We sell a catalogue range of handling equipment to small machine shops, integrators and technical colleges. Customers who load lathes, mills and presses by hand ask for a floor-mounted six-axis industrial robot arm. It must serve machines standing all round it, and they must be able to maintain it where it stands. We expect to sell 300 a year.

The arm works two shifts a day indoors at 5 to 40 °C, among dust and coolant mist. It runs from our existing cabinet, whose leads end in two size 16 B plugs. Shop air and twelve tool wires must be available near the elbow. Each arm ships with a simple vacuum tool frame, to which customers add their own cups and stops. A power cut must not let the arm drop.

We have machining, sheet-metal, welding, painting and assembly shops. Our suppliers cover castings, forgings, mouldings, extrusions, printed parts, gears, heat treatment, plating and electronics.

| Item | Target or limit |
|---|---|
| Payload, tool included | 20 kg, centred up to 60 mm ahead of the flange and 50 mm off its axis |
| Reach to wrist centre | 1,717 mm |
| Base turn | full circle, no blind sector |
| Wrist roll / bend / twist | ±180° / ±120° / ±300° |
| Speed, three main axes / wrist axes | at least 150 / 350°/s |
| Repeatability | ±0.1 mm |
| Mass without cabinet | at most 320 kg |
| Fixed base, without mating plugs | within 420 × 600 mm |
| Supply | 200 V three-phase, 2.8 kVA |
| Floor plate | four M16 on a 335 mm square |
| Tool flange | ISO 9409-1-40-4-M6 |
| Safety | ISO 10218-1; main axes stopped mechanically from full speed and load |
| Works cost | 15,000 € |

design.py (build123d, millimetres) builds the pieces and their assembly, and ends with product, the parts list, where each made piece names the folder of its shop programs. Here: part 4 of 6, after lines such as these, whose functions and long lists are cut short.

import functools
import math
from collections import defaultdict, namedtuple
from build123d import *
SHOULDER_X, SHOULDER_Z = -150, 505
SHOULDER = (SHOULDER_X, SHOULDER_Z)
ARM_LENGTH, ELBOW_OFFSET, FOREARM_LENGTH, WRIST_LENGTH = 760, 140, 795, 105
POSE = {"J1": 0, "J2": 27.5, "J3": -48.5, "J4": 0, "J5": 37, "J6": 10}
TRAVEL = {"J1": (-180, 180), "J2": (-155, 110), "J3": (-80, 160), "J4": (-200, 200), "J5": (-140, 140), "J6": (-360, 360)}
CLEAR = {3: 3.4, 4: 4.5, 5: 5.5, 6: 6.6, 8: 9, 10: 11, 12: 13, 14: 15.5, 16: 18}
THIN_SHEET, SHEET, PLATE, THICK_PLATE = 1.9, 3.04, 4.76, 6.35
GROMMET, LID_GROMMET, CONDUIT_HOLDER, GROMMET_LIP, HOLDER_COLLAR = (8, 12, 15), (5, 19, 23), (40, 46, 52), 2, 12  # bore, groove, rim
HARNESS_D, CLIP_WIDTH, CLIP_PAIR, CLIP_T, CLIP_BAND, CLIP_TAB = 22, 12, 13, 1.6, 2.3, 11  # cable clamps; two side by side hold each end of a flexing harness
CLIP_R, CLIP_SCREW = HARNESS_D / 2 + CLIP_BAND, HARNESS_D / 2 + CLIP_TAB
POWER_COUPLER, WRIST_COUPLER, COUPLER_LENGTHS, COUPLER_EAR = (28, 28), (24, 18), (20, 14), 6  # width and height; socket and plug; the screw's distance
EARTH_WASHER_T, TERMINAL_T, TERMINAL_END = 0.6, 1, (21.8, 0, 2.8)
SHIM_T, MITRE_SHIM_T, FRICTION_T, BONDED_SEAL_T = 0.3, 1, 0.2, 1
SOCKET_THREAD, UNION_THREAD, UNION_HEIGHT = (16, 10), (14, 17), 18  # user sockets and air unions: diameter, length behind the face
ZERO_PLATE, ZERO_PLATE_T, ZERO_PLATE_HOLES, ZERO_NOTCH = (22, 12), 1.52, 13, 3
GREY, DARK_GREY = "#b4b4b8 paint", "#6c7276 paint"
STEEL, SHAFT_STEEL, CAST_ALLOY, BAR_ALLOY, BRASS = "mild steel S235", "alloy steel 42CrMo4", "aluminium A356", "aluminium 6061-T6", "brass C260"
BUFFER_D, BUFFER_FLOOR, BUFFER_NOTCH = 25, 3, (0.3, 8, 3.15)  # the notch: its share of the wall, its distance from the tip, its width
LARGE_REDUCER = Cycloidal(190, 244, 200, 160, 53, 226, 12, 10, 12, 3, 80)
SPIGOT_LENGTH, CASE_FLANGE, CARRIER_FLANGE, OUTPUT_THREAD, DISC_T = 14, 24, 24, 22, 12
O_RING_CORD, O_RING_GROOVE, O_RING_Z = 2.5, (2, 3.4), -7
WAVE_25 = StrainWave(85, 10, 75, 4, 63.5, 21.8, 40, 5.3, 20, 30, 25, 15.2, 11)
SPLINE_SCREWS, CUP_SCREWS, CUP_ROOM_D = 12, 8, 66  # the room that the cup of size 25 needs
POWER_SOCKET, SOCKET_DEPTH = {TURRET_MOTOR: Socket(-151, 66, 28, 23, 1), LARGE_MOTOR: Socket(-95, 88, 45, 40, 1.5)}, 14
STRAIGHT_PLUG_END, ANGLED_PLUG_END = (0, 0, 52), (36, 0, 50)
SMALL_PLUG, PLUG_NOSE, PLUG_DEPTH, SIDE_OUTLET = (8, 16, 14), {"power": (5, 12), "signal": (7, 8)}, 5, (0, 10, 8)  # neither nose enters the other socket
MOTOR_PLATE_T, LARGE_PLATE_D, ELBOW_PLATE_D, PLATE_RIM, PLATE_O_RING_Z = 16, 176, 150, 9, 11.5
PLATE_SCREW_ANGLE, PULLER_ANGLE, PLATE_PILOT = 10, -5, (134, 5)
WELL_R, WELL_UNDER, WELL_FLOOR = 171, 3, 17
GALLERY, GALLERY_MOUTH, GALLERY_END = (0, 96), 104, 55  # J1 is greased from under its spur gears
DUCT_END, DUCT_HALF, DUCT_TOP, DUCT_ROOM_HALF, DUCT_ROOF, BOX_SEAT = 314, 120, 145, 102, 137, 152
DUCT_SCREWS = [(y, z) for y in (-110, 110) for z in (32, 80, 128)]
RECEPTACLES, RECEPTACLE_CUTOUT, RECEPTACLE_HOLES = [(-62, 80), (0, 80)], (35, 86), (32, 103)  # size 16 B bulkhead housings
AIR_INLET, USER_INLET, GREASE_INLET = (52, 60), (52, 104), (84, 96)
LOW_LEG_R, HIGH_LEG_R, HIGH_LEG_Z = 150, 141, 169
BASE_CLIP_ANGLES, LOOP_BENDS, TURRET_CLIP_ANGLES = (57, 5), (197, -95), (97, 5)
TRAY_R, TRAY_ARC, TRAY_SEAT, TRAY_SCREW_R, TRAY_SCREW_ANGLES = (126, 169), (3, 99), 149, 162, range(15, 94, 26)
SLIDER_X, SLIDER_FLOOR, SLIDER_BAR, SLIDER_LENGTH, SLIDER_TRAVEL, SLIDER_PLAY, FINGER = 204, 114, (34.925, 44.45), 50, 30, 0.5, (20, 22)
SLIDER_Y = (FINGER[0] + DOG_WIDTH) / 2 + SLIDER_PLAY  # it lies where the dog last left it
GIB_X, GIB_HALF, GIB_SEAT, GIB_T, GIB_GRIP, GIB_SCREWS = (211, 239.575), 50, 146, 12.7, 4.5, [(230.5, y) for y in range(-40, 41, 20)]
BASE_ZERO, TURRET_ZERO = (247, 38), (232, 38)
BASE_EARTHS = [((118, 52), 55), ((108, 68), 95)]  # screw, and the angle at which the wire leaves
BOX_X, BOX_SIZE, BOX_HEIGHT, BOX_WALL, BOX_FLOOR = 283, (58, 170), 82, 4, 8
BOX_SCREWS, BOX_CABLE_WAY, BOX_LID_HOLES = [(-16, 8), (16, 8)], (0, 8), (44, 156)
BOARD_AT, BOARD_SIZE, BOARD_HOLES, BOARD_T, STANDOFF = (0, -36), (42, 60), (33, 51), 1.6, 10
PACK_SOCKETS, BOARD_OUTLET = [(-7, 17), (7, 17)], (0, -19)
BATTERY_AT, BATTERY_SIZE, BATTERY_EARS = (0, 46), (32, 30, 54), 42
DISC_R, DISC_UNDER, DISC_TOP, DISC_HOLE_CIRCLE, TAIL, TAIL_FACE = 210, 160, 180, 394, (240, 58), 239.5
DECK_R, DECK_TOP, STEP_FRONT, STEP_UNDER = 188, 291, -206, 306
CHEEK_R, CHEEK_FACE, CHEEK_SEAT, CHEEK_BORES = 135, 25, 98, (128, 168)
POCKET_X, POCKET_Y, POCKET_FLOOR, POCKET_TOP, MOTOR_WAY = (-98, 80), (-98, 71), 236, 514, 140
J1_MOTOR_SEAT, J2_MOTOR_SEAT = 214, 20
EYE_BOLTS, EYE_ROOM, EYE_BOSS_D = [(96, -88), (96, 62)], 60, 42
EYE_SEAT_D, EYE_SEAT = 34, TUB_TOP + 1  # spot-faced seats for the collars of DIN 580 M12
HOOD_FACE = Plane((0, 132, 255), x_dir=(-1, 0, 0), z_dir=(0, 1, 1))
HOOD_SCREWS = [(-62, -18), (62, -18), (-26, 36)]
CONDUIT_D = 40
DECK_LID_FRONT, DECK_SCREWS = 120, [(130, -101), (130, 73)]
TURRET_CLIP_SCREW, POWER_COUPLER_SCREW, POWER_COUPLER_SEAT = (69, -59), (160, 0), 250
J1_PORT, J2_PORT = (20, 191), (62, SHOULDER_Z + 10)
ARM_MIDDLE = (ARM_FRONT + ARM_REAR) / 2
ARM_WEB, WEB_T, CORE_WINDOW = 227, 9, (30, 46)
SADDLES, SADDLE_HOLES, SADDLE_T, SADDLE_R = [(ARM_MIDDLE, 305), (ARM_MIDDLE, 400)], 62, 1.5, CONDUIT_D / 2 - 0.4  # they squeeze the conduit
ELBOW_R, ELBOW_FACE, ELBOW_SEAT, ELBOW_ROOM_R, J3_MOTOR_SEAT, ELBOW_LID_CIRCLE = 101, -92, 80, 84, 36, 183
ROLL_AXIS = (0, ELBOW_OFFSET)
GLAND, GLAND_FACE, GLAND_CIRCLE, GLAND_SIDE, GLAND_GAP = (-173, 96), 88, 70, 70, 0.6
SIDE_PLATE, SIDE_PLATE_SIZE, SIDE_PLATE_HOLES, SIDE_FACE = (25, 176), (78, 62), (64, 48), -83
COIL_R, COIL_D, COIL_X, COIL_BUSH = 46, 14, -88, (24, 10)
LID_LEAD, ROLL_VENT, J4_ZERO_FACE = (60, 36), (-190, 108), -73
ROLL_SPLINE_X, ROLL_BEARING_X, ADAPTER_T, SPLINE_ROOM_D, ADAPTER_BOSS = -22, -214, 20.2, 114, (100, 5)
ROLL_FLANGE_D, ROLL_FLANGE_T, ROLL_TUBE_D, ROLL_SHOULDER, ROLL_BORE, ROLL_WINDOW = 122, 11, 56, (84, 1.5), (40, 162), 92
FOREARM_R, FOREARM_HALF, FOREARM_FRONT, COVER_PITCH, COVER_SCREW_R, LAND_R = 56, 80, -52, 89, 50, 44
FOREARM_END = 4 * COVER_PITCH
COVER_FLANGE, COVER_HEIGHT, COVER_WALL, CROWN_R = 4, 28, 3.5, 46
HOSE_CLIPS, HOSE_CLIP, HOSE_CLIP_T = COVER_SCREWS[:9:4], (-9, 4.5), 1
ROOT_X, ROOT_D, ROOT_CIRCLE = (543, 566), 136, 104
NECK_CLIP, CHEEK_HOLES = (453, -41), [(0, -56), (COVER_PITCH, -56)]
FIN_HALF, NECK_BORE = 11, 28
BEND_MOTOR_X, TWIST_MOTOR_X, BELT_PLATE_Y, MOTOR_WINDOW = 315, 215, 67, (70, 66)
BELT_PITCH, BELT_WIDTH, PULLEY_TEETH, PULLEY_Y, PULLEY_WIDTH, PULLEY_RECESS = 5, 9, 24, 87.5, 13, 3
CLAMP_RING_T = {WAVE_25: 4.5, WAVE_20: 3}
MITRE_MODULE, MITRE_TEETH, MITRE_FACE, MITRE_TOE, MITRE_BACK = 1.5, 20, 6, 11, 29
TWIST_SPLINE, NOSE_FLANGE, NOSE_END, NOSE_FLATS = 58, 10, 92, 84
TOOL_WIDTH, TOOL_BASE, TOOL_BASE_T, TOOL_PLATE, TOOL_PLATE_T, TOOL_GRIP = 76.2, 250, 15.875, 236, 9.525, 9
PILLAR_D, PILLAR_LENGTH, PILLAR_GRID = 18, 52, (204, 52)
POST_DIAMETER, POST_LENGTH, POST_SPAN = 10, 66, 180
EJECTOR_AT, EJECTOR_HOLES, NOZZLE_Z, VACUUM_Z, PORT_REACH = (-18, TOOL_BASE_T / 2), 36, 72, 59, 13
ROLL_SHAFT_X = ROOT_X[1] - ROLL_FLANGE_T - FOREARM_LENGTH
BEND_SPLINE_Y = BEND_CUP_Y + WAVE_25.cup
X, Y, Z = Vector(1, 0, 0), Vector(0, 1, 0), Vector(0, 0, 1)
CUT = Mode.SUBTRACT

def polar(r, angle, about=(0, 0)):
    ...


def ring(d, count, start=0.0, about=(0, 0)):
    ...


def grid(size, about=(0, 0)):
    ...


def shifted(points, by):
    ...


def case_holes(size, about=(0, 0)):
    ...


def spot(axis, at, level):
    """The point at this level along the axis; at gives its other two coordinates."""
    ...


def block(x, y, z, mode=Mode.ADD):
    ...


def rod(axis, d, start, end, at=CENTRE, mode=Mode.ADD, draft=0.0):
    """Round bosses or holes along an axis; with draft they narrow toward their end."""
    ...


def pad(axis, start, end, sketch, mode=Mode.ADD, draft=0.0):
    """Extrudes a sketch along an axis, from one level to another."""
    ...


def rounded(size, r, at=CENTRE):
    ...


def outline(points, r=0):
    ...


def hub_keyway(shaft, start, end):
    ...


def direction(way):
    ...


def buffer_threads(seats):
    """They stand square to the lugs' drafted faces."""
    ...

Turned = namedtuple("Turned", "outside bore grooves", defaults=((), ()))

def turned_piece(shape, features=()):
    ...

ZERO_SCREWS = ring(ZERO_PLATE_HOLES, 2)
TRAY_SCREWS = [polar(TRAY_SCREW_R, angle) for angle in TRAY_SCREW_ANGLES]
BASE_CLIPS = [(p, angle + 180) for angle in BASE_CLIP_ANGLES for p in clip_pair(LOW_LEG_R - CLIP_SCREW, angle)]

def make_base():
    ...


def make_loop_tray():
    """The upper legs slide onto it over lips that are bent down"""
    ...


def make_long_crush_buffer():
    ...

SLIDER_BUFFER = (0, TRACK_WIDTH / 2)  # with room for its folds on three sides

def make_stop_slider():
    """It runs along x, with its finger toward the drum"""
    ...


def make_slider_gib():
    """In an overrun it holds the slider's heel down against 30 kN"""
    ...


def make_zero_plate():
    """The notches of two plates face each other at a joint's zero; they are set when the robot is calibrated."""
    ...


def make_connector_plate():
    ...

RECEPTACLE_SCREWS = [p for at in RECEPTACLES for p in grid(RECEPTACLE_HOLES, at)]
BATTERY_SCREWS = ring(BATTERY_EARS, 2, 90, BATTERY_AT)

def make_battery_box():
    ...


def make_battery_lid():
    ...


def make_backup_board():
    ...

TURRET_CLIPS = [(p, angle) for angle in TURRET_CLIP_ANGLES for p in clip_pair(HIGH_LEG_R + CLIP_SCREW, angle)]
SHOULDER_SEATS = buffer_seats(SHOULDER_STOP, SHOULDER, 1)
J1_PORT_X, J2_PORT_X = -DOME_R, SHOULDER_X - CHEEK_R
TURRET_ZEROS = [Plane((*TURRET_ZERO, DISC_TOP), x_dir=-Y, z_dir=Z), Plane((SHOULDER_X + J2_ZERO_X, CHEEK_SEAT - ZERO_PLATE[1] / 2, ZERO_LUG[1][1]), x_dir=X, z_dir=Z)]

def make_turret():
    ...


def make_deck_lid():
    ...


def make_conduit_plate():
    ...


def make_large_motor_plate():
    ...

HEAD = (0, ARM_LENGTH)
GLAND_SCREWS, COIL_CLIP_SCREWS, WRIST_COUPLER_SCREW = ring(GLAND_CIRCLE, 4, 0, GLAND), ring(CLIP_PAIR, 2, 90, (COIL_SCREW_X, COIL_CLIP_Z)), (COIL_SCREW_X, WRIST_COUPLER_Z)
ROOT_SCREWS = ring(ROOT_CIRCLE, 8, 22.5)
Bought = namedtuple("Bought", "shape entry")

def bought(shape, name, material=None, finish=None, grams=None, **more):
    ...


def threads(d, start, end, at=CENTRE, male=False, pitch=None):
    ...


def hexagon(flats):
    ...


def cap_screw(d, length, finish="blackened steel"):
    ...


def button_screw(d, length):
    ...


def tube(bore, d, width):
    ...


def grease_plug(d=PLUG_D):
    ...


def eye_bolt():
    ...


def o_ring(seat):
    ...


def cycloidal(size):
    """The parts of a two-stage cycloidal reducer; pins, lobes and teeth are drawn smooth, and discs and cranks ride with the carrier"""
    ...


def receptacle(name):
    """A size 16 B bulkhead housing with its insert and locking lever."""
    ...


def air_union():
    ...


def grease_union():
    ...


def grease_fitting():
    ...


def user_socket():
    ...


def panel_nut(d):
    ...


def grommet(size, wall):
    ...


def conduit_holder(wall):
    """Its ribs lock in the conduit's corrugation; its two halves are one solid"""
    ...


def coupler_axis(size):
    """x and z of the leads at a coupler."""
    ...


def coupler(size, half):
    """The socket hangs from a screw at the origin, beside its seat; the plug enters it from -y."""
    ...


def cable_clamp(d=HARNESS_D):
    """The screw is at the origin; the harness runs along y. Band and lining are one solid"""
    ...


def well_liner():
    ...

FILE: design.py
@functools.cache
def earth_terminal():
    end, _, height = TERMINAL_END
    with BuildPart() as terminal:
        rod("Z", 9.5, 0, TERMINAL_T)
        block((0, 10), (-2.5, 2.5), (0, TERMINAL_T))
        rod("X", 6.7, 8.3, end, [(0, height)])
        rod("Z", 5.3, 0, TERMINAL_T, mode=CUT)
    return bought(terminal.part, "insulated ring lug M5 for 4 to 6 mm2", "copper", "yellow plastic", 2)


@functools.cache
def earth_washer():
    return bought(tube(5.3, 10, EARTH_WASHER_T), "serrated lock washer DIN6798 A 5.3", "spring steel", "zinc steel", 0.3)


def saddle():
    """z = 0 is the face that it is screwed to; the conduit runs along y."""
    r = SADDLE_R
    with BuildPart() as strap:
        block((-SADDLE_HOLES / 2 - 8, SADDLE_HOLES / 2 + 8), (-9, 9), (0, SADDLE_T))
        for radius, mode in ((r + SADDLE_T, Mode.ADD), (r, CUT)):
            rod("Y", 2 * radius, -9, 9, [(0, r)], mode)
            block((-radius, radius), (-9, 9), (0, r), mode)
        split(bisect_by=Plane.XY)
        rod("Z", CLEAR[5], 0, SADDLE_T, ring(SADDLE_HOLES, 2), CUT)
    return bought(strap.part, "two-hole saddle clamp for 40 mm conduit", "steel", "zinc steel", 35)


def hose_clip():
    """The screw is at the origin; the hose runs along x."""
    with BuildPart() as clip:
        block((-4, 4), (HOSE_CLIP[0], 3.5), (0, HOSE_CLIP_T))
        rod("X", 9, -4, 4, [HOSE_CLIP])
        rod("X", 6.4, -4, 4, [HOSE_CLIP], CUT)
        rod("Z", CLEAR[4], 0, HOSE_CLIP_T, mode=CUT)
    return bought(clip.part, "nylon hose clip, 6 mm, for an M4 screw", "PA6", "black plastic", 0.5)


def standoff():
    with BuildPart() as post:
        pad("Z", 0, STANDOFF, hexagon(5.5))
        rod("Z", 3, 0, -6)
        rod("Z", 3, STANDOFF, STANDOFF - 6, mode=CUT)
    return bought(post.part, "male-female hexagon standoff M3 x 10 + 6", "brass", "brass", 2, threads=threads(3, 0, -6, male=True) + threads(3, STANDOFF, STANDOFF - 6))


def battery():
    with BuildPart() as pack:
        pad("Z", 0, BATTERY_SIZE[2], rounded(BATTERY_SIZE[:2], 7))
        pad("Z", 0, 3, rounded((12, BATTERY_EARS + 9), 3))
        rod("Z", CLEAR[3], 0, 3, ring(BATTERY_EARS, 2, 90), CUT)
    return bought(pack.part, "encoder backup pack, four primary AA cells in parallel, 3.6 V, fused", "ABS", "white plastic", 85)


PULLEY_R = PULLEY_TEETH * BELT_PITCH / (2 * math.pi)
BELT_BACK, BELT_LAND, BELT_TOOTH = 1.17, 0.57, 1.94


@functools.cache
def pulley(hub, flanges):
    """z = 0 is its inner flange; the hub reaches below that. The belt slides onto one that has no outer flange."""
    tip = PULLEY_R - BELT_LAND
    with BuildPart() as wheel:
        with BuildSketch():
            Circle(tip)
            with PolarLocations(tip, PULLEY_TEETH, 180 / PULLEY_TEETH):
                Polygon((0.3, 1.8), (-2.16, 1.1), (-2.16, -1.1), (0.3, -1.8), align=None, mode=CUT)
        extrude(amount=PULLEY_WIDTH)
        for z in (0, PULLEY_WIDTH - 1)[:flanges]:
            rod("Z", 42, z, z + 1)
        rod("Z", 16, -hub, 0)
        rod("Z", 18, PULLEY_WIDTH - PULLEY_RECESS, PULLEY_WIDTH, mode=CUT)
        chamfer(wheel.edges().group_by(Axis.Z)[0], 0.6)
        rod("Z", 11, -hub, PULLEY_WIDTH, mode=CUT)
        hub_keyway(11, -hub, PULLEY_WIDTH)
    return bought(wheel.part, f"timing pulley HTD 5M, {PULLEY_TEETH} teeth, 9 mm belt, {'two flanges' if flanges == 2 else 'one flange'}, bore 11, keyway, {PULLEY_WIDTH + hub:g} long", "aluminium", "aluminium", 36)


def belt(span):
    turn_length = math.pi * PULLEY_R
    count = round(2 * (span + turn_length) / BELT_PITCH)

    def along(s, depth):
        r = PULLEY_R - depth
        if s < span:
            return s, r
        if s < span + turn_length:
            return polar(r, 90 - math.degrees((s - span) / PULLEY_R), (span, 0))
        u, v = along(s - span - turn_length, depth)
        return span - u, -v

    tooth = [(-1.6, BELT_LAND - 0.03), (-0.8, BELT_LAND + BELT_TOOTH), (0.8, BELT_LAND + BELT_TOOTH), (1.6, BELT_LAND - 0.03)]
    with BuildPart() as loop:
        with BuildSketch():
            with Locations((span / 2, 0)):
                SlotCenterToCenter(span, 2 * (PULLEY_R + BELT_BACK))
            Polygon(*[along((k + 0.5) * BELT_PITCH + s, depth) for k in range(count) for s, depth in tooth], align=None, mode=CUT)
        extrude(amount=BELT_WIDTH / 2, both=True)
    return bought(loop.part, f"timing belt HTD 5M, {BELT_WIDTH} wide, endless, {count * BELT_PITCH} long, {count} teeth", "rubber", "black rubber", round(count * 0.15), flexible=True)


@functools.cache
def mitre_gear():
    """The apex of its cone is the origin."""
    m, cone = MITRE_MODULE, MITRE_MODULE * MITRE_TEETH * math.sqrt(0.5)
    flank = [(-1.4 * m, 0.9 * m), (-0.5 * m, 0.85 * m), (0, 0.73 * m), (0.5 * m, 0.55 * m), (m, 0.3 * m)]
    toe, back = 1 - MITRE_FACE / cone, MITRE_BACK - MITRE_SHIM_T

    def on_cone(height, scale):
        return scale * (cone + height) * math.sqrt(0.5), scale * (cone - height) * math.sqrt(0.5)

    with BuildPart() as tooth:
        section = flank + [(h, -t) for h, t in flank[::-1]]
        loft([Plane(spot("Y", on_cone(0, s), 0), x_dir=(1, 0, -1), z_dir=(1, 0, 1)) * outline([(s * h, s * t) for h, t in section]) for s in (toe, 1)])
    with BuildPart() as gear:
        revolve(Plane.XZ * outline([(0, MITRE_TOE), (9, MITRE_TOE), on_cone(-1.25 * m, toe - 0.01), on_cone(-1.25 * m, 1.02), (11, 20), (11, back - 3), (8, back - 3),
                                    (8, back - 0.6), (7.4, back), (0, back)]), Axis.Z)
        with PolarLocations(0, MITRE_TEETH):
            add(tooth.part)
        rod("Z", 11, 0, MITRE_BACK, mode=CUT)
        hub_keyway(11, 0, MITRE_BACK)
    return bought(gear.part, f"mitre bevel gear, module {m}, {MITRE_TEETH} teeth, bore 11, keyway, hardened", "case-hardened steel", "blackened steel", 45)


def ejector():
    """Air comes in at -x, and blows through nozzle and diffuser out of the silencer at +x; the vacuum port, below that, opens between the two."""
    line, vacuum = [(0, NOZZLE_Z)], [(0, VACUUM_Z)]
    with BuildPart() as valve:
        pad("Z", 0, 4, rounded((46, 15), 2))
        pad("Z", 4, 52, rounded((26, 15), 2))
        rod("Z", 12, 52, NOZZLE_Z + 6)
        rod("X", 10, -PORT_REACH, PORT_REACH, line)
        rod("X", 10, 0, PORT_REACH, vacuum)
        for d, start, end in ((4, -PORT_REACH, -4), (1, -4, 0), (2, 0, 6), (6, 6, PORT_REACH)):
            rod("X", d, start, end, line, CUT)
        rod("X", 4, -2, PORT_REACH, vacuum, CUT)
        rod("Z", 3, VACUUM_Z, NOZZLE_Z + 2, mode=CUT)
        rod("Z", CLEAR[4], 0, 4, ring(EJECTOR_HOLES, 2), CUT)
    return bought(valve.part, "vacuum ejector, 1 mm nozzle, with silencer, and push-in supply and vacuum ports for 6 mm hose", "aluminium", "aluminium", 60)


def post_cap():
    return bought(turned_piece(Turned([(POST_DIAMETER + 3, 18)], [(POST_DIAMETER - 0.3, 15), (0, 3)])), "rubber end cap for a 10 mm rod", "rubber", "black rubber", 2)


# Assembly

BASE = Location()
TURRET = Rot(0, 0, POSE["J1"])
ARM = TURRET * Pos(SHOULDER_X, 0, SHOULDER_Z) * Rot(0, POSE["J2"], 0)
ELBOW = ARM * Pos(0, 0, ARM_LENGTH) * Rot(0, POSE["J3"], 0)
ROLL = ELBOW * Pos(0, 0, ELBOW_OFFSET) * Rot(POSE["J4"], 0, 0)
FOREARM = ROLL * Pos(-FOREARM_LENGTH, 0, 0)
WRIST = FOREARM * Rot(0, POSE["J5"], 0)
FLANGE = WRIST * Rot(POSE["J6"], 0, 0)


def at(frame, way, level, point=(0, 0), spin=0):
    """A place in a link's frame, with its z along the way."""
    sideways = {"+X": Y, "-X": -Y, "+Y": -X, "-Y": X, "+Z": X, "-Z": -X}[way]
    return frame * Plane(spot(way[1], point, level), x_dir=sideways, z_dir=direction(way)).location * Rot(0, 0, spin)


def each(frame, way, level, points):
    return [at(frame, way, level, point) for point in points]


def up(frame, *levels):
    return [frame * Pos(0, 0, z) for z in levels]


J1_REDUCER, J1_MOTOR = at(TURRET, "-Z", DISC_UNDER), at(TURRET, "-Z", J1_MOTOR_SEAT)
J2_REDUCER, J2_MOTOR = at(TURRET, "+Y", CHEEK_SEAT, SHOULDER), at(TURRET, "+Y", J2_MOTOR_SEAT, SHOULDER, 180)
J3_REDUCER, J3_MOTOR = at(ELBOW, "+Y", ELBOW_SEAT), at(ELBOW, "+Y", J3_MOTOR_SEAT, spin=180)
J1_CARRIER, J2_CARRIER, J3_CARRIER = at(BASE, "-Z", DISC_UNDER), at(ARM, "+Y", CHEEK_SEAT, spin=270), at(ARM, "+Y", ELBOW_SEAT, HEAD)
J4_REDUCER, J4_CUP = at(ELBOW, "+X", ROLL_SPLINE_X, ROLL_AXIS), at(ROLL, "+X", ROLL_SPLINE_X)
J4_MOTOR = at(ELBOW, "-X", ROLL_SPLINE_X + WAVE_25.width + ADAPTER_T, ROLL_AXIS, 180)
J5_REDUCER, J5_CUP, J5_MOTOR = at(FOREARM, "+Y", BEND_SPLINE_Y, spin=180), at(WRIST, "+Y", BEND_SPLINE_Y), at(FOREARM, "+Y", BELT_PLATE_Y, (BEND_MOTOR_X, 0), 180)
CROSS_SPIN = -2 * 360 / PULLEY_TEETH
TWIST_SPIN = 180 / MITRE_TEETH - POSE["J5"] - CROSS_SPIN  # tooth in gap
J6_REDUCER, J6_CUP, J6_MOTOR = at(WRIST, "+X", -TWIST_SPLINE, spin=180 - TWIST_SPIN), at(FLANGE, "+X", -TWIST_SPLINE), at(FOREARM, "-Y", -BELT_PLATE_Y, (TWIST_MOTOR_X, 0))
J6_SPLINE = at(WRIST, "+X", -TWIST_SPLINE)
BEND_LINE, CROSS_LINE, TWIST_LINE = at(FOREARM, "+Y", 0, spin=180), at(FOREARM, "-Y", 0, spin=CROSS_SPIN), at(WRIST, "-X", 0, spin=TWIST_SPIN)
BOX, SLIDER = Pos(BOX_X, 0, BOX_SEAT), at(BASE, "+Z", SLIDER_FLOOR, (SLIDER_X, SLIDER_Y), 90)
REAR_PLATE, SIDE, TOOL = at(BASE, "+X", DUCT_END), at(ELBOW, "-Y", SIDE_FACE, SIDE_PLATE), at(FLANGE, "-X", -WRIST_LENGTH)
TOOL_FRONT = TOOL * Pos(0, 0, TOOL_BASE_T + PILLAR_LENGTH)
MOTOR_PULLEY_Z, NEAR_RIM = PULLEY_Y - BELT_PLATE_Y, -FOREARM_HALF - COVER_FLANGE

pieces, placed, bodies, copies = {}, {}, defaultdict(list), defaultdict(list)


@functools.cache
def made(make, material, finish):
    return Bought(make(), {"folder": make.__name__.removeprefix("make_"), "material": material, "finish": finish})


def fit(name, body, part, places):
    """Copies of a piece at these places, entered under their body."""
    places = places if isinstance(places, list) else [places]
    pieces[name] = part.entry
    for place in places:
        copy = f"{name}-{len(copies[name]) + 1}"
        copies[name].append(copy)
        bodies[body].append(copy)
        placed[copy] = place
    return [place * part.shape for place in places]


def upon(name, height):
    """Places so far above each copy of a piece."""
    return [placed[copy] * Pos(0, 0, height) for copy in copies[name]]


def on(frame, planes):
    return [frame * plane.location for plane in planes]


def buffer_places(frame, seats):
    return on(frame, [plane for plane, _ in buffer_threads(seats)])


def buffer_screws(name, *numbers):
    return [placed[f"{name}-{k}"] * Pos(0, 0, BUFFER_FLOOR) for k in numbers]


def zero_screws(*numbers):
    return [place for k in numbers for place in each(placed[f"Zero plate-{k}"], "+Z", ZERO_PLATE_T, ZERO_SCREWS)]


def power_inlet(frame, size):
    return at(frame, "+X", POWER_SOCKET[size].end, (0, POWER_SOCKET[size].z))


def main_bearings(frame, size):
    return up(frame, 2 - SPIGOT_LENGTH, size.face - CARRIER_FLANGE)


def discs(frame, size):
    middle = (size.face - CARRIER_FLANGE) / 2
    return up(frame, middle - DISC_T - 0.5, middle + 0.5)


def cranks(frame, size):
    return each(frame, "+Z", 0, ring(size.crank_circle, size.cranks, 180 / size.cranks))


def motor_screws(frame, size):
    return each(frame, "-Z", -size.flange_t, ring(size.circle, 4, 45))


def cup_screws(frame, size):
    return each(frame, "+Z", size.boss_t + CLAMP_RING_T[size] - size.cup, ring(size.boss_circle, CUP_SCREWS))


def friction_places(frame, size, hub):
    """Behind the hub, and between it and the flexspline."""
    return up(frame, -size.cup - hub - 2 * FRICTION_T, -size.cup - FRICTION_T)


def toward(frame, way=Z):
    return list((frame * Pos(Vector(way))).position - frame.position)


def hinge(name, on, moves, frame, way=Z):
    joint = {"name": name, "type": "hinge", "on": on, "moves": moves, "at": list(frame.position), "axis": toward(frame, way)}
    return joint | ({"range": [end - POSE[name] for end in TRAVEL[name]]} if name in TRAVEL else {})


def held_seats(datums, features, *names):
    """The drawing's limits for the bores that line up a drive; the size of a bearing's seat is drawn in the middle of its band."""
    seats = [{"at": list(spot(f.axis, f.at[0], (f.top + f.floor) / 2)), "d": f.size, "size": "JS7" if "bearing" in f.name else "H7", "position": 0.07 if f.size > 120 else 0.04}
             for f in features if f.name in names]
    return {"general": "ISO 2768-mK", "datums": datums, "features": seats}


def held_plate(shape):
    """The same for a motor plate, whose spigots and bore are turned true to each other."""
    levels = (MOTOR_PLATE_T / 4, MOTOR_PLATE_T + PLATE_PILOT[1] / 2)
    spigots = [{"at": [0, 0, z], "d": d, "size": "h7", "position": 0.025} for (d, _), z in zip(shape.outside, levels)]
    bore = {"at": [0, 0, levels[0]], "d": shape.bore[0][0], "size": "H7"}
    return {"general": "ISO 2768-mK", "datums": [[bore["d"] / 2 + 5, 0, 0], [bore["d"] / 2, 0, levels[0]]], "features": [bore, *spigots]}


# Order of assembly

def named(names):
    return [copy for name in names for copy in copies.get(name, [name])]


def put(*names, way=Z, travel=150):
    """A step; the way that it comes from is taken in the first piece's own frame."""
    return {"put": named(names), "from": toward(placed[named(names)[0]], way), "travel": travel}


def singly(*names, way=Z, travel=150):
    return [put(copy, way=way, travel=travel) for copy in named(names)]


def unit(name, first, steps, way=Z, travel=400):
    """A group that is built aside on its first pieces, and then brought in."""
    return [{"group": name, "steps": [{"put": named(first)}, *steps]}, put(*first, way=way, travel=travel) | {"put": ["@" + name]}]


def sprung_on(name):
    """O-rings, grommets and circlips are stretched or squeezed into their grooves"""
    return {"put": named([name]), "in_place": "opened"}


def rings(name, k=1):
    return f"{name} outer ring-{k}", f"{name} inner ring-{k}"


def motor_parts(j):
    return [f"{j} {part}" for part in ("motor stator", "motor rotor", "brake", "encoder")]


def main_drive_steps(j, plate, on_plate=()):
    reducer = [f"{j} {part}" for part in ("reducer case", "main bearing", "reducer carrier", "cycloid disc", "eccentric shaft")]
    return [*unit(f"{j} plate", [plate], [put(f"{j} input seal", way=-Z), sprung_on(f"{j} plate O-ring"), *on_plate], -Z if j == "J2" else Z),
            put(f"{j} bonded washer"), put(f"{j} plate screw"), *unit(f"{j} reducer", reducer, [sprung_on(f"{j} O-ring")]), put(f"{j} case screw")]


def main_motor_steps(j):
    gear = [put(f"{j} motor key", way=X), put(f"{j} input gear"), put(f"{j} gear screw seal"), put(f"{j} gear screw, thread lock"), *[put("J3 power plug")] * (j == "J3")]
    return [*unit(f"{j} motor", motor_parts(j), gear, -Z, 600), put(f"{j} motor screw", travel=250)]


def small_motor_steps(j, seat, load):
    side, shaft = -Z if j == "J4" else Z, placed[f"{j} motor key-1"]
    key = {"put": named([f"{j} motor key"]), "path": [toward(shaft, 5 * X), toward(shaft, 60 * Z)]}
    steps = [*seat, put(f"{j} motor screw"), key, put(load, way=side), put(f"{j} motor end washer"), put(f"{j} motor end screw, thread lock")]
    return unit(f"{j} motor", motor_parts(j), [*steps, put(f"{j} power plug", f"{j} signal plug")], side)


def belt_steps(j):
    """With the motor slid in, the endless belt is hooked over the motor's pulley and slid onto the open side of the other; the motor is then drawn back"""
    return [*[put(f"{j} {part}") for part in ("plate washer", "plate screw", "driven pulley", "pulley washer", "pulley screw, thread lock")],
            {"put": named([f"{j} belt"]), "in_place": "wound"}]


def shaft_steps(name, *then):
    """The shaft goes in with one bearing on it; the other is then pressed on by its inner ring."""
    return [*unit(f"{name} shaft with bearing", [f"{name} shaft"], [put(*rings(f"{name} bearing"), way=-Z)], -Z), *then]


def hub_steps(j, hub, bearing):
    """The shim is chosen by measuring, and the bearing is pressed on against it."""
    return unit(f"{j} hub", [hub], [put(f"{j} bearing shim-1", way=-Z), put(*rings(bearing), way=-Z)])


def mitre_steps(k):
    return [put(f"Mitre shim-{k}", way=-Z), put(f"Mitre key-{k}", way=X), put(f"Mitre gear-{k}", way=-Z), put(f"Mitre washer-{k}"), put(f"Mitre screw, thread lock-{k}")]


def root_screw_step(side):
    screws = [copy for copy, (y, _) in zip(copies["Forearm root screw"], ROOT_SCREWS) if side * y > 0]
    return {"put": screws, "path": [toward(FOREARM, -30 * X), toward(FOREARM, side * 300 * Y)]}


def by_hatch(name):
    return {"put": named([name]), "path": [toward(ELBOW, 10 * Z), toward(ELBOW, 70 * Y)]}

def assembly_order():
    flange = unit("tool flange", ["Tool flange"], [put("Tool dowel")])  # the dowel is pressed in while the bare flange lies on the anvil
    nose = [put(*rings("Crossed roller")), put("J6 bearing shim"), *flange, put("J6 friction shim-1"), put("Twist hub", way=-Z),
            *map(put, ("J6 friction shim-2", "J6 flexspline", "Small clamp ring", "J6 flexspline screw", "J6 circular spline", "J6 spline screw"))]
    twist = [*shaft_steps("Twist", put(*rings("Twist bearing", 2))), *mitre_steps(2), put("J6 generator shim"), put("J6 generator key", way=X)]
    wrist = [*unit("twist shaft", ["Bearing cup"], twist), put("Bearing cup screw"), put("J6 wave generator", way=-Z), put("J6 generator washer"), put("J6 generator screw, thread lock"),
             *unit("nose", ["Wrist nose"], nose), put("Nose screw"), put("Bearing retainer"), put("Retainer screw"), put("J6 seal", way=-Z),
             *singly("Mitre grease plug", "J6 grease screw")]
    cross = [put("J5 bearing shim-2", way=-Z), put(*rings("J5 bearing", 2), way=-Z), *shaft_steps("Cross", put("Cross shaft seal", way=-Z), put(*rings("Pulley bearing"))),
             *mitre_steps(1), put("J6 pulley key", way=X)]
    bend = [put("J5 generator key", way=X), put("J5 wave generator", way=-Z), sprung_on("J5 generator circlip"), put(*rings("Pilot bearing"), way=-Z),
            put(*rings("Cap bearing")), put("J5 pulley key", way=X)]
    forearm = [*singly("J5 output seal"), *unit("wrist", ["Wrist body"], wrist, -X), put("J5 friction shim-1"), *hub_steps("J5", "Output hub-2", "J5 bearing"),
               *singly("J5 friction shim-2", "J5 flexspline", "Large clamp ring-2"),
               put("J5 flexspline screw"), put("J5 circular spline"), put("Pilot bearing shim"),
               *unit("bend shaft", ["Bend shaft"], bend), *unit("bend cap", ["Bend cap"], [put("J5 input seal"), put("J5 inlet plug")]), put("J5 spline screw"),
               *unit("cross shaft", ["Bevel housing"], cross), put("Bevel housing screw"),
               *small_motor_steps("J5", [put("Slotted motor plate-1")], "J5 motor pulley"), *belt_steps("J5"),
               *small_motor_steps("J6", [put("Slotted motor plate-2")], "J6 motor pulley"), *belt_steps("J6")]
    elbow = [*main_drive_steps("J3", "Elbow motor plate"), *main_motor_steps("J3"), put("Elbow lid"), put("Elbow lid screw"), put("Elbow grommet"), put("J3 signal plug"),
             put("J4 seal", way=-Z), put("J4 output seal"), *unit("roll shaft", ["Roll shaft"], [put(*rings("J4 front bearing"), travel=200), put("Root dowel", way=-Z)], -Z),
             put("J4 friction shim-1"), *hub_steps("J4", "Output hub-1", "J4 rear bearing"),
             *map(put, ("J4 friction shim-2", "J4 flexspline", "Large clamp ring-1", "J4 flexspline screw", "J4 circular spline")),
             *small_motor_steps("J4", unit("adapter", ["Motor adapter"], [put("J4 input seal", way=-Z)], -Z), "J4 wave generator"), put("J4 spline screw"),
             *singly("Short crush buffer", "J3 buffer screw", "J4 grease plug", "Nose plug", "Nose blanking screw", "Pad blanking screw", travel=40)]
    pillars = [put("Tool pillar"), put("Rear pillar screw"), put("Ejector"), put("Ejector screw"), put("Tool spigot", way=-Z)]
    sockets = [*map(put, ("Power receptacle", "Encoder receptacle", "Receptacle screw", "Air inlet", "Air inlet nut", "Base user socket", "Base user socket nut",
                          "J1 grease nipple", "Grease nipple nut"))]
    turret = [*main_drive_steps("J1", "Large motor plate-1", main_motor_steps("J1")), put("Loop clamp", way=-Z), put("Loop clamp screw"),
              *singly("Long crush buffer-3", "Long crush buffer-4", "J2 buffer screw", travel=60)]
    # The main harness comes finished on its receptacles. Its loops are laid and clamped while the turret hangs over the base; its small plugs and sockets pass every way beyond.
    # The wrist harness goes in by the hatch, plugs first, through the roll shaft's window, and is bushed there; turning J4 then winds it on. It comes out the same way.
    wrist_harness = [{"put": ["Coil bush-1"], "path": [toward(ELBOW, move) for move in (-22 * Y, 45 * Z, 45 * Y, 32 * X, 45 * Y - 25 * Z, 80 * Y)]},
                     by_hatch("Wrist harness socket"), put("Wrist socket screw"), by_hatch("Wrist harness plug"), put("Coil clamp", way=-Z), put("Coil clamp screw"),
                     put("Coil hatch", way=-Z), put("Hatch screw")]
    return [{"put": ["Base-1"]}, *map(put, ("Base earth washer", "Base earth terminal", "Base earth screw", "Base cable clamp", "Base clamp screw")),
            {"put": ["J1 grease fitting-1"], "path": [list(15 * X), list(150 * Z)]}, put("Well liner"), put("Loop tray"), put("Tray screw"),
            *unit("slider", ["Stop slider"], singly("Long crush buffer-1", "Long crush buffer-2", "Slider buffer screw")), put("Slider gib"), put("Gib screw"),
            *unit("turret", ["Turret"], turret), put("J1 output screw"), *singly("J1 power plug", "J1 signal plug", travel=40),
            *main_drive_steps("J2", "Large motor plate-2"), *main_motor_steps("J2"), put("Lower arm", way=Y), put("J2 output screw"),
            put("Turret harness socket"), put("Turret socket screw"), {"put": ["Turret harness plug-1"], "path": [toward(TURRET, -10 * Y), toward(TURRET, 150 * Z)]},
            put("Turret cable clamp"), put("Turret clamp screw"), *singly("J2 power plug", "J2 signal plug", travel=40),
            *unit("elbow", ["Elbow housing"], elbow, -Y), put("J3 output screw"), *unit("forearm", ["Forearm"], forearm, -X), *map(root_screw_step, (1, -1)),
            *wrist_harness, *singly("Turret grease plug", "Arm grease plug", "Elbow grease plug", "J4 vent screw", "J5 grease plug"),
            *singly("Zero plate", "Zero plate screw", travel=30), *map(put, ("Root cover", "Root cover screw", "Neck hose clip", "Neck clip screw")),
            *singly("Forearm cover"), put("Far cover screw"), put("Hose clip"), put("Near cover screw"),
            *unit("side plate", ["Side plate"], [put("User socket"), put("User socket nut"), put("Air outlet"), put("Air outlet nut")]),
            *map(put, ("Side plate screw", "Rear cover", "Rear cover screw")), *unit("gland", ["Elbow conduit clamp"], singly("Gland plate", way=X), -Z, 150),
            *map(put, ("Gland screw", "Conduit saddle", "Saddle screw", "Arm earth washer", "Arm earth terminal", "Arm earth screw")),
            put("Harness cover", way=-Z), put("Harness cover screw"), *unit("conduit plate", ["Conduit plate"], [put("Turret conduit clamp")], travel=60),
            put("Conduit plate screw", travel=60), *map(put, ("Eye bolt", "Deck lid", "Deck lid screw")), *unit("connector plate", ["Connector plate"], sockets),
            *map(put, ("Connector plate screw", "Battery box", "Battery box screw", "Box grommet", "Standoff", "Encoder backup board", "Board screw",
                       "Encoder backup pack", "Pack screw", "Battery lid", "Battery lid screw")),
            *unit("tool", ["Tool base"], pillars), *map(put, ("Tool screw", "Tool plate", "Front pillar screw", "Post stud, thread lock", "Tool post", "Post cap"))]


# Cable ways: a link, a point in its frame, and the direction there

LINKS = {"base": BASE, "turret": TURRET, "lower arm": ARM, "elbow": ELBOW, "forearm": FOREARM, "wrist": WRIST, "flange": FLANGE}


def way(link, *points):
    return [(link, (LINKS[link] * Pos(point)).position, Vector(toward(LINKS[link], heading)).normalized()) for point, heading in points]


def strand(route, offset):
    """One cable of a bundle, which keeps its place beside the middle line."""
    side, points = Z, []
    for link, point, heading in route:
        side = (side - heading * side.dot(heading)).normalized() if abs(side.dot(heading)) < 0.98 else heading.cross(other)
        other = side.cross(heading)
        points.append((link, point + side * offset[0] + other * offset[1], heading))
    return points


def into(link, copy, end, outward=Z):
    """The end of a cable on a plug, at this point of it."""
    return [(link, (placed[copy] * Pos(end)).position, -Vector(toward(placed[copy], outward)))]


def cable(d, finish, route):
    return {"d": d, "finish": finish, "through": [[link, list(point), list(heading)] for link, point, heading in route]}


def in_well(link, r, angle, z, sense, rise=0):
    return way(link, ((*polar(r, angle), z), (*polar(sense, angle + 90), rise)))


def clamped(link, r, angle, z, sense):
    """Straight through a pair of clamps."""
    heading = (*polar(sense, angle + 90), 0)
    return way(link, *[((*p, z), heading) for p in ring(CLIP_PAIR + CLIP_WIDTH, 2, angle - 90 * sense, polar(r, angle))])


def rolling_loop(number):
    """From the clamps on the floor of the cable well to those in the turret's ring. The bend rolls half as far as J1 turns, and each leg has 95 degrees for it.

    Its radius is 70: 3.2 diameters of the bundle, and 8.3 of the thickest lead
    """
    start, bend, end = BASE_CLIP_ANGLES[number], LOOP_BENDS[number], TURRET_CLIP_ANGLES[number]
    sense, low, middle = math.copysign(1, bend), WELL_FLOOR + HARNESS_D / 2, (LOW_LEG_R + HIGH_LEG_R) / 2
    r = (HIGH_LEG_Z - low) / 2
    out = [in_well("base", LOW_LEG_R, start + (bend - start) * k / 4, low, sense) for k in range(1, 5)]
    back = [in_well("base", HIGH_LEG_R, bend + (end - bend) * k / 2, HIGH_LEG_Z, -sense) for k in range(2)]
    return sum([clamped("base", LOW_LEG_R, start, WELL_FLOOR + CLIP_R, sense), *out, in_well("base", middle, bend + sense * math.degrees(r / middle), low + r, 0, 1),
                *back, clamped("turret", HIGH_LEG_R, end, DISC_UNDER - CLIP_T + CLIP_R, -sense)], [])


def coupled(link, name, size, half):
    """Where the leads enter a coupler's socket, or leave its plug."""
    level = COUPLER_LENGTHS[0] / 2 - sum(COUPLER_LENGTHS) * (half == "plug")
    return into(link, f"{name} harness {half}-1", spot("Y", coupler_axis(size), level), Y)


def backward(route):
    return [(link, point, -heading) for link, point, heading in route[::-1]]


def crimped(link, copy):
    """The end of a wire in a ring terminal."""
    return into(link, copy, TERMINAL_END, X)


def behind(link, copy, depth):
    """The start of a lead or hose at the back of a socket."""
    return into(link, copy, -depth * Z)


def cables():
    insert_x, gland_y, saddle_y = DUCT_END + PLATE - 14, GLAND_FACE - HOLDER_COLLAR, ARM_WEB + SADDLE_R
    low_saddle, high_saddle = [way("lower arm", *[((x, saddle_y, z + end), Z) for end in (-15, 15)]) for x, z in SADDLES]
    arm_loop = rolling_loop(0) + way("turret", ((24, 135, 192), (0.4, -0.6, 1)), ((12, 115, 229), (-0.95, 0.1, 1)))
    # The corrugated conduit is drawn smooth
    low_conduit = way("turret", ((0, 128, 251), (0, 1, 1)), ((0, 143, 266), (0, 1, 1)), ((-41, 190, 322), (-0.5, 0.5, 0.7)), ((-100, 249, 409), (-0.4, 0.35, 0.85)),
                      ((-131, 274, 511), (-0.05, 0, 1)))
    low_conduit += way("lower arm", ((ARM_MIDDLE, 251, 158), (0, -0.12, 1)), ((ARM_MIDDLE, saddle_y + 1, 220), Z)) + low_saddle
    high_conduit = high_saddle + way("lower arm", ((-26, 250, 503), (0.1, 0.15, 1)), ((8, 300, 574), (0.25, 0.65, 0.7)), ((0, 347, 640), (-0.25, 0.35, 1)))
    high_conduit += way("elbow", ((-82, 350, -16), (-0.25, -0.25, 1)), ((-121, 308, 46), (-0.45, -0.7, 0.55)), ((-166, 196, 90), (-0.2, -0.95, 0.25)),
                        (spot("Y", GLAND, GLAND_FACE + 10), -Y), (spot("Y", GLAND, gland_y), -Y))
    # The ways inside the castings
    turret_loop = way("base", ((240, 18, 54), (-0.65, 0.75, -0.12)), ((182, 64, 40), (-1, 0, -0.12))) + rolling_loop(1) + way("turret", ((133, 59, 206), Z))
    to_coupler = turret_loop + coupled("turret", "Turret", POWER_COUPLER, "socket")
    to_motors = way("turret", ((120, -62, 251), (-0.75, -0.65, 0.12)), ((TURRET_CLIP_SCREW[0], TURRET_CLIP_SCREW[1] - CLIP_SCREW, POCKET_FLOOR + CLIP_R), -X))
    from_coupler = coupled("turret", "Turret", POWER_COUPLER, "plug") + to_motors
    past_coupler = turret_loop + way("turret", ((136, 30, 232), -Y), ((136, -22, 232), (0, -1, 0.15))) + to_motors
    arm = way("base", ((228, 22, 76), (-1, 0.5, -0.25)), ((160, 66, 62), (-1, 0.75, -0.3))) + arm_loop + low_conduit + high_conduit + way("elbow", (spot("Y", GLAND, 58), -Y))
    belly = way("elbow", ((-163, 24, 82), (0.5, -0.7, -0.5)), ((-128, -2, 57), (0.85, -0.35, -0.4)), ((-62, -22, 44), (0.5, -0.8, 0)))
    rear = belly + way("elbow", ((-20, -40, 67), (1, 0, 0.1)), ((26, -42, 92), (0.4, 0, 1)))
    # Three and a half turns round the roll shaft, clamped at both ends, take up J4: at 200 degrees either way their radius is 40 or 55, in a room for 35 to 59
    to_hatch = way("elbow", ((-152, 26, 76), (0.85, -0.2, -0.45)), ((-112, 26, 62), (1, 0.25, 0.15))) + coupled("elbow", "Wrist", WRIST_COUPLER, "socket")
    window_x, first_turn = ROLL_SHAFT_X + ROLL_WINDOW, [(COIL_X - 4, 55), (COIL_X - 11, 48), (COIL_X - 18, COIL_R)]
    quarters = first_turn + [(window_x + 3.8 * k, COIL_R) for k in range(10, 0, -1)]
    coil = way("elbow", *[((COIL_X, COIL_R, z), Z) for _, z in COIL_CLIP_SCREWS[::-1]],
               *[((x, *polar(r, 90 * k, ROLL_AXIS)), (-0.06, *polar(1, 90 * k + 90))) for k, (x, r) in enumerate(quarters, 1)])
    window_x += FOREARM_LENGTH
    to_wrist = coupled("elbow", "Wrist", WRIST_COUPLER, "plug") + coil
    to_wrist += way("forearm", ((window_x, -36, 40), (0, -1, -0.3)), ((window_x, -52, 19), -Z), ((window_x, -32, 0), Y), ((window_x, -18, 0), Y),
                    ((window_x - 22, 4, 0), -X), ((ROOT_X[1], 0, 0), -X), ((385, 0, 0), -X))
    slots, wrist_slots = ring(16, 10), ring(7, 4)
    outlets = {"J1 power": (STRAIGHT_PLUG_END, Z), "J2 power": (ANGLED_PLUG_END, X), "J4 power": (SIDE_OUTLET, Y), "J4 signal": (SIDE_OUTLET, Y)}

    def from_base(kind, route, offset):
        y, z = RECEPTACLES[0 if "power" in kind else 1]
        level = -16 if route[0] is turret_loop[0] else 12
        return way("base", ((insert_x, y + offset[1], z + offset[0] + level), -X)) + strand(route, offset)

    def to_plug(plug, link, last):
        return way(link, *last) + into(link, f"{plug} plug-1", *outlets.get(plug, (SMALL_PLUG[2] * Z, Z)))

    def lead(d, plug, link, route, offset, last):
        return cable(d, "black rubber", from_base(plug, route, offset) + to_plug(plug, link, last))

    def coupled_lead(d, plug, link, route, offset, last):
        return cable(d, "black rubber", strand(route, offset) + to_plug(plug, link, last))

    def user_line(d, finish, inlet, outlet, depth, offset, x):
        rise = way("elbow", ((x, -46, 150), Z))
        return cable(d, finish, behind("base", inlet, depth) + strand(arm + rear, offset) + rise + backward(behind("elbow", outlet, depth)))

    def backup_leads(finish, pole):
        """One pole, from the pack to the board and from the board to the encoder receptacle."""
        x, board_z, pack_z = BOX_X + pole, BOX_SEAT + BOX_FLOOR + STANDOFF + BOARD_T, BOX_SEAT + BOX_FLOOR + BATTERY_SIZE[2]
        inlet, outlet = shifted([PACK_SOCKETS[0], BOARD_OUTLET], (x, BOARD_AT[1]))
        return [cable(1.8, finish, way("base", ((x, BATTERY_AT[1], pack_z), Z), ((x - 4, 10, pack_z + 12), -Y), ((*inlet, board_z), -Z))),
                cable(1.8, finish, way("base", ((*outlet, board_z), Z), ((x + 4, -24, board_z + 32), Y), ((x, BOX_CABLE_WAY[1], BOX_SEAT + 14), -Z),
                                       ((x, BOX_CABLE_WAY[1], DUCT_ROOF - 4), -Z), ((insert_x, 10, 110 + pole), X)))]

    # The yellow hose belongs to the user's tool. While it is fitted, the controller's soft limits hold J4 and J6 within 90 degrees; the vacuum hose ends in a coupling for a suction cup.
    hose = backward(into("elbow", "Air outlet-1", UNION_HEIGHT * Z))
    hose += way("elbow", ((45, -142, 150), (0.3, -0.2, -1)), ((10, -140, 85), (-0.7, 0, -0.7)), ((-78, -130, 54), (-1, 0.1, 0.1)), ((-165, -110, 99), (-0.65, 0.2, 0.7)),
                ((-200, -88, 165), (-0.15, 0.4, 0.9)), ((-205, -30, 228), (-0.4, 0.7, 0.5)))
    hose += way("forearm", ((540, -10, 90), (-1, 0, -0.1)), ((495, -32, 66), (-0.2, -0.4, -0.9)), ((505, -52, -5), (-0.1, 0.2, -1)),
                *[((NECK_CLIP[0] + end, -FIN_HALF - HOSE_CLIP[1], NECK_CLIP[1] + HOSE_CLIP[0]), -X) for end in (6, -6)], ((408, -55, -57), (-0.6, -0.8, -0.1)),
                *[((x, NEAR_RIM - HOSE_CLIP[1], HOSE_CLIP[0] - COVER_SCREW_R), (-1, 0, 0)) for x in (FOREARM_END + 8, -6)], ((-52, -98, -28), (-0.6, -0.2, 0.8)))
    port_x, port_y, edge = -WRIST_LENGTH - EJECTOR_AT[1], -EJECTOR_AT[0], TOOL_WIDTH / 2
    hose += way("flange", ((-108, -105, 52), (-0.7, 0.1, 0.6)), ((-152, -62, 76), (-0.1, 0.9, 0.4)), ((port_x, port_y - PORT_REACH, edge + NOZZLE_Z), Y))
    suction = way("flange", ((port_x, port_y + PORT_REACH, edge + VACUUM_Z), Y))
    suction += way("forearm", ((14, 98, 118), (0.1, 0.6, -0.8)), ((0, 114, 48), (-0.3, 0, -1)), ((-24, 114, -20), (-0.35, 0, -1)))
    return [
        cable(CONDUIT_D, "black plastic", low_conduit),
        cable(CONDUIT_D, "black plastic", high_conduit),
        cable(COIL_D, "white plastic", coil),  # spiral wrap
        *[cable(HARNESS_D, "black plastic", rolling_loop(number)) for number in (0, 1)],  # polyamide spiral wrap
        cable(6, "#e8d44a plastic", hose),
        cable(6, "#e8d44a plastic", suction),
        cable(8, "black plastic", suction[-1:] + way("forearm", ((-31, 114, -40), (-0.35, 0, -1)))),
        cable(6, "clear", behind("base", "J1 grease nipple-1", UNION_THREAD[1]) + way("base", ((240, 66, 92), (-1, -0.6, 0))) + into("base", "J1 grease fitting-1", UNION_HEIGHT * Z)),
        *[cable(d, "black rubber", from_base("power", to_coupler, (u, side * v))) for d, u, v in ((8.5, 0, 4.5), (4.5, 6.7, 2.4)) for side in (-1, 1)],  # J1 and J2: motors, brakes
        *[cable(d, "black rubber", from_base(kind, arm, slot) + strand(to_hatch, wrist_slot))
          for (d, kind), slot, wrist_slot in zip([(5, "power"), (4.5, "signal")] * 2, slots[5:], wrist_slots)],  # J5 and J6
        coupled_lead(10, "J1 power", "turret", from_coupler, (0, -5.3), [((-40, -82, 325), (-0.8, 0, 0.6)), ((-112, -74, 364), (-1, 0.1, 0.1)), ((-155, -36, 365), (0, 1, 0))]),
        coupled_lead(10, "J2 power", "turret", from_coupler, (0, 5.3), [((20, -80, 305), (-0.2, 0, 1))]),
        lead(5, "J1 signal", "turret", past_coupler, (-7.4, -2.6), [((-25, -76, 340), (-0.7, 0, 0.7)), ((-80, -45, 394), (-0.2, 1, 0.3))]),
        lead(5, "J2 signal", "turret", past_coupler, (-7.4, 2.6), [((18, -88, 345), (-0.1, -0.1, 1)), ((-15, -152, 495), (-0.6, -0.45, 0.6))]),
        lead(6, "J3 power", "elbow", arm + belly, slots[0], [((-74, -57, 26), (-1, -0.35, -0.95))]),
        lead(4.5, "J3 signal", "elbow", arm + belly, slots[2], [((0, -55, 66), (1, -0.2, 0)), ((LID_LEAD[0], ELBOW_FACE, LID_LEAD[1]), (0, -1, 0)), ((73, -113, 43), (1, -0.5, 0.1)), ((89, -117, 29), -Z)]),
        lead(5, "J4 power", "elbow", arm + rear, slots[3], [((60, -42, 108), (1, 0.1, -0.1)), ((90, -30, 104), (1, 0.3, 0))]),
        lead(4.5, "J4 signal", "elbow", arm + rear, slots[4], [((54, -20, 103), (0.6, 0.8, 0)), ((90, 21, 104), (1, 0.5, 0))]),
        coupled_lead(5, "J5 power", "forearm", to_wrist, wrist_slots[0], [((357, -17, 6), (-0.55, -1, 0.35)), ((325, -59, 8), (-1, -0.6, -0.25))]),
        coupled_lead(4.5, "J5 signal", "forearm", to_wrist, wrist_slots[1], [((369, -26, -7), (0.45, -1, -0.4)), ((360, -55, -9), (-1, -0.45, 0.35))]),
        coupled_lead(5, "J6 power", "forearm", to_wrist, wrist_slots[2], [((345, 10, 38), (-1, 0.1, 0)), ((265, 35, 38), (-1, 0.3, 0)), ((212, 58, 14), (-0.8, 0, -0.6))]),
        coupled_lead(4.5, "J6 signal", "forearm", to_wrist, wrist_slots[3], [((345, 10, -38), (-1, 0.1, 0)), ((280, 25, -38), (-1, 0.3, 0)), ((253, 55, -17), (-0.65, 0.4, 1))]),
        user_line(6, "blue plastic", "Air inlet-1", "Air outlet-1", UNION_THREAD[1], (0, 0), 18),
        user_line(5, "grey plastic", "Base user socket-1", "User socket-1", SOCKET_THREAD[1], slots[1], 38),
        cable(3.8, "green plastic", way("base", ((insert_x, RECEPTACLES[0][0], 46), -X), ((245, 30, 29), (-0.6, 1, -0.05)), ((165, 86, 30), (-1, 0, -0.1))) + crimped("base", "Base earth terminal-1")),
        cable(3.8, "green plastic", backward(crimped("base", "Base earth terminal-2")) + strand(arm_loop + low_conduit, slots[9]) + crimped("lower arm", "Arm earth terminal-1")),
        *backup_leads("red plastic", -1.25),
        *backup_leads("black plastic", 1.25),
    ]


if __name__ == "__main__":
    assembly = Compound(children=[
        *fit("Base", "base", made(make_base, "cast iron", DARK_GREY), BASE),  # Base
        *fit("Connector plate", "base", made(make_connector_plate, STEEL, DARK_GREY), REAR_PLATE),  # Connector plate
        *fit("Connector plate screw", "base", button_screw(5, 12), each(REAR_PLATE, "+Z", PLATE, DUCT_SCREWS)),  # Connector plate screw
        *fit("Power receptacle", "base", receptacle("multipole receptacle 16 B, keyed, modular, 6 poles 40 A, 8 poles 16 A, 17 poles 10 A and earth"), at(REAR_PLATE, "+Z", PLATE, RECEPTACLES[0])),  # Power receptacle
        *fit("Encoder receptacle", "base", receptacle("multipole receptacle 16 B, keyed, 40 poles 10 A and earth, 250 V"), at(REAR_PLATE, "+Z", PLATE, RECEPTACLES[1])),  # Encoder receptacle
        *fit("Receptacle screw", "base", button_screw(4, 10), each(REAR_PLATE, "+Z", PLATE + 4, RECEPTACLE_SCREWS)),  # Receptacle screw
        *fit("Air inlet", "base", air_union(), at(REAR_PLATE, "+Z", PLATE, AIR_INLET)),  # Air inlet
        *fit("Air inlet nut", "base", panel_nut(UNION_THREAD[0]), at(REAR_PLATE, "-Z", 0, AIR_INLET)),  # Air inlet nut
        *fit("Base user socket", "base", user_socket(), at(REAR_PLATE, "+Z", PLATE, USER_INLET)),  # Base user socket
        *fit("Base user socket nut", "base", panel_nut(SOCKET_THREAD[0]), at(REAR_PLATE, "-Z", 0, USER_INLET)),  # Base user socket nut
        *fit("J1 grease nipple", "base", grease_union(), at(REAR_PLATE, "+Z", PLATE, GREASE_INLET)),  # J1 grease nipple
        *fit("Grease nipple nut", "base", panel_nut(UNION_THREAD[0]), at(REAR_PLATE, "-Z", 0, GREASE_INLET)),  # Grease nipple nut
        *fit("J1 grease fitting", "base", grease_fitting(), at(BASE, "+X", GALLERY_MOUTH, GALLERY)),  # J1 grease fitting
        *fit("Stop slider", "stop slider", made(make_stop_slider, SHAFT_STEEL, "blackened steel"), SLIDER),  # Stop slider
        *fit("Long crush buffer", "stop slider", made(make_long_crush_buffer, STEEL, "zinc steel"), [at(SLIDER, "-X", -SLIDER_LENGTH / 2, SLIDER_BUFFER), at(SLIDER, "+X", SLIDER_LENGTH / 2, SLIDER_BUFFER)]),  # Long crush buffer
        *fit("Slider buffer screw", "stop slider", button_screw(6, 12), buffer_screws("Long crush buffer", 1, 2)),  # Slider buffer screw
        *fit("Slider gib", "base", made(make_slider_gib, SHAFT_STEEL, "blackened steel"), at(BASE, "+Z", GIB_SEAT, (sum(GIB_X) / 2, 0), 90)),  # Slider gib
        *fit("Gib screw", "base", cap_screw(8, 25), each(BASE, "+Z", GIB_SEAT + GIB_GRIP, GIB_SCREWS)),  # Gib screw
        *fit("Loop tray", "base", made(make_loop_tray, STEEL, "zinc steel"), at(BASE, "+Z", TRAY_SEAT)),  # Loop tray
        *fit("Tray screw", "base", button_screw(5, 10), each(BASE, "+Z", TRAY_SEAT + THIN_SHEET, TRAY_SCREWS)),  # Tray screw
        *fit("Well liner", "base", well_liner(), BASE),  # Well liner
        *fit("Zero plate", "base", made(make_zero_plate, BRASS, "brass"), at(BASE, "+Z", BOX_SEAT, BASE_ZERO, 90)),  # Zero plate
        *fit("Zero plate screw", "base", button_screw(3, 6), zero_screws(1)),  # Zero plate screw
        *fit("Base cable clamp", "base", cable_clamp(), [at(BASE, "+Z", WELL_FLOOR, *clip) for clip in BASE_CLIPS]),  # Base cable clamp
        *fit("Base clamp screw", "base", cap_screw(5, 8, "zinc steel"), upon("Base cable clamp", CLIP_T)),  # Base clamp screw
        *fit("Base earth washer", "base", earth_washer(), [at(BASE, "+Z", WELL_FLOOR, *earth) for earth in BASE_EARTHS]),  # Base earth washer
        *fit("Base earth terminal", "base", earth_terminal(), upon("Base earth washer", EARTH_WASHER_T)),  # Base earth terminal
        *fit("Base earth screw", "base", cap_screw(5, 8, "zinc steel"), upon("Base earth terminal", TERMINAL_T)),  # Base earth screw
        *fit("Battery box", "base", made(make_battery_box, CAST_ALLOY, DARK_GREY), BOX),  # Battery box
        *fit("Box grommet", "base", grommet(GROMMET, BOX_FLOOR), at(BOX, "+Z", -GROMMET_LIP, BOX_CABLE_WAY)),  # Box grommet
        *fit("Battery box screw", "base", cap_screw(5, 20), each(BOX, "+Z", BOX_FLOOR, BOX_SCREWS)),  # Battery box screw
        *fit("Standoff", "base", standoff(), each(BOX, "+Z", BOX_FLOOR, grid(BOARD_HOLES, BOARD_AT))),  # Standoff
        *fit("Encoder backup board", "base", made(make_backup_board, "FR4", "green"), at(BOX, "+Z", BOX_FLOOR + STANDOFF, BOARD_AT)),  # Encoder backup board
        *fit("Board screw", "base", cap_screw(3, 6), each(BOX, "+Z", BOX_FLOOR + STANDOFF + BOARD_T, grid(BOARD_HOLES, BOARD_AT))),  # Board screw
        *fit("Encoder backup pack", "base", battery(), at(BOX, "+Z", BOX_FLOOR, BATTERY_AT)),  # Encoder backup pack
        *fit("Pack screw", "base", cap_screw(3, 8), each(BOX, "+Z", BOX_FLOOR + 3, BATTERY_SCREWS)),  # Pack screw
        *fit("Battery lid", "base", made(make_battery_lid, STEEL, DARK_GREY), at(BOX, "+Z", BOX_HEIGHT)),  # Battery lid
        *fit("Battery lid screw", "base", button_screw(4, 10), each(BOX, "+Z", BOX_HEIGHT + THIN_SHEET, grid(BOX_LID_HOLES))),  # Battery lid screw
        *fit("Turret", "turret", made(make_turret, "ductile iron", GREY), TURRET),  # Turret
        *fit("Deck lid", "turret", made(make_deck_lid, STEEL, GREY), at(TURRET, "+Z", DECK_TOP)),  # Deck lid
        *fit("Deck lid screw", "turret", button_screw(5, 12), each(TURRET, "+Z", DECK_TOP + SHEET, DECK_SCREWS)),  # Deck lid screw
        *fit("Conduit plate", "turret", made(make_conduit_plate, STEEL, GREY), TURRET * HOOD_FACE.location),  # Conduit plate
        *fit("Turret conduit clamp", "turret", conduit_holder(THIN_SHEET), upon("Conduit plate", -GROMMET_LIP)),  # Turret conduit clamp
        *fit("Turret cable clamp", "turret", cable_clamp(), at(TURRET, "+Z", POCKET_FLOOR, TURRET_CLIP_SCREW, 90)),  # Turret cable clamp
        *fit("Turret clamp screw", "turret", cap_screw(5, 8, "zinc steel"), upon("Turret cable clamp", CLIP_T)),  # Turret clamp screw
        *fit("Conduit plate screw", "turret", button_screw(5, 10), each(TURRET * HOOD_FACE.location, "+Z", THIN_SHEET, HOOD_SCREWS)),  # Conduit plate screw
        *fit("Eye bolt", "turret", eye_bolt(), each(TURRET, "+Z", EYE_SEAT, EYE_BOLTS)),  # Eye bolt
        *fit("Long crush buffer", "turret", made(make_long_crush_buffer, STEEL, "zinc steel"), buffer_places(TURRET, SHOULDER_SEATS)),  # Long crush buffer
        *fit("J2 buffer screw", "turret", button_screw(6, 12), buffer_screws("Long crush buffer", 3, 4)),  # J2 buffer screw
        *fit("Turret harness socket", "turret", coupler(POWER_COUPLER, "socket"), at(TURRET, "+Z", POWER_COUPLER_SEAT, POWER_COUPLER_SCREW)),  # Turret harness socket
        *fit("Turret harness plug", "turret", coupler(POWER_COUPLER, "plug"), upon("Turret harness socket", 0)),  # Turret harness plug
        *fit("Turret socket screw", "turret", cap_screw(5, 10, "zinc steel"), upon("Turret harness socket", CLIP_T)),  # Turret socket screw
        *fit("Loop clamp", "turret", cable_clamp(), [at(TURRET, "+Z", DISC_UNDER - CLIP_T, *clip) for clip in TURRET_CLIPS]),  # Loop clamp
        *fit("Loop clamp screw", "turret", button_screw(5, 10), each(TURRET, "-Z", DISC_UNDER - CLIP_T, [p for p, _ in TURRET_CLIPS])),  # Loop clamp screw
        *fit("Zero plate", "turret", made(make_zero_plate, BRASS, "brass"), on(TURRET, TURRET_ZEROS)),  # Zero plate
        *fit("Zero plate screw", "turret", button_screw(3, 6), zero_screws(2, 3)),  # Zero plate screw
        *fit("Turret grease plug", "turret", grease_plug(), each(TURRET, "-X", J1_PORT_X + 2, [J1_PORT]) + each(TURRET, "-X", J2_PORT_X, [J2_PORT])),  # Turret grease plug
        *fit("J1 reducer case", "turret", cycloidal(LARGE_REDUCER)["case"], J1_REDUCER),  # J1 reducer case
        *fit("J1 main bearing", "turret", cycloidal(LARGE_REDUCER)["bearing"], main_bearings(J1_REDUCER, LARGE_REDUCER)),  # J1 main bearing
        *fit("J1 reducer carrier", "base", cycloidal(LARGE_REDUCER)["carrier"], J1_CARRIER),  # J1 reducer carrier
        *fit("J1 cycloid disc", "base", cycloidal(LARGE_REDUCER)["disc"], discs(J1_CARRIER, LARGE_REDUCER)),  # J1 cycloid disc
        *fit("J1 eccentric shaft", "base", cycloidal(LARGE_REDUCER)["crank"], cranks(J1_CARRIER, LARGE_REDUCER)),  # J1 eccentric shaft
        *fit("J1 O-ring", "turret", o_ring(LARGE_REDUCER.spigot), up(J1_REDUCER, O_RING_Z)),  # J1 O-ring

        *fit("J1 case screw", "turret", cap_screw(LARGE_REDUCER.screw, 40, GREY), each(J1_REDUCER, "+Z", CASE_FLANGE, case_holes(LARGE_REDUCER))),  # J1 case screw
        *fit("Large motor plate", "turret", made(make_large_motor_plate, SHAFT_STEEL, GREY), J1_MOTOR),  # Large motor plate
        *fit("J1 plate O-ring", "turret", o_ring(LARGE_PLATE_D), up(J1_MOTOR, PLATE_O_RING_Z)),  # J1 plate O-ring
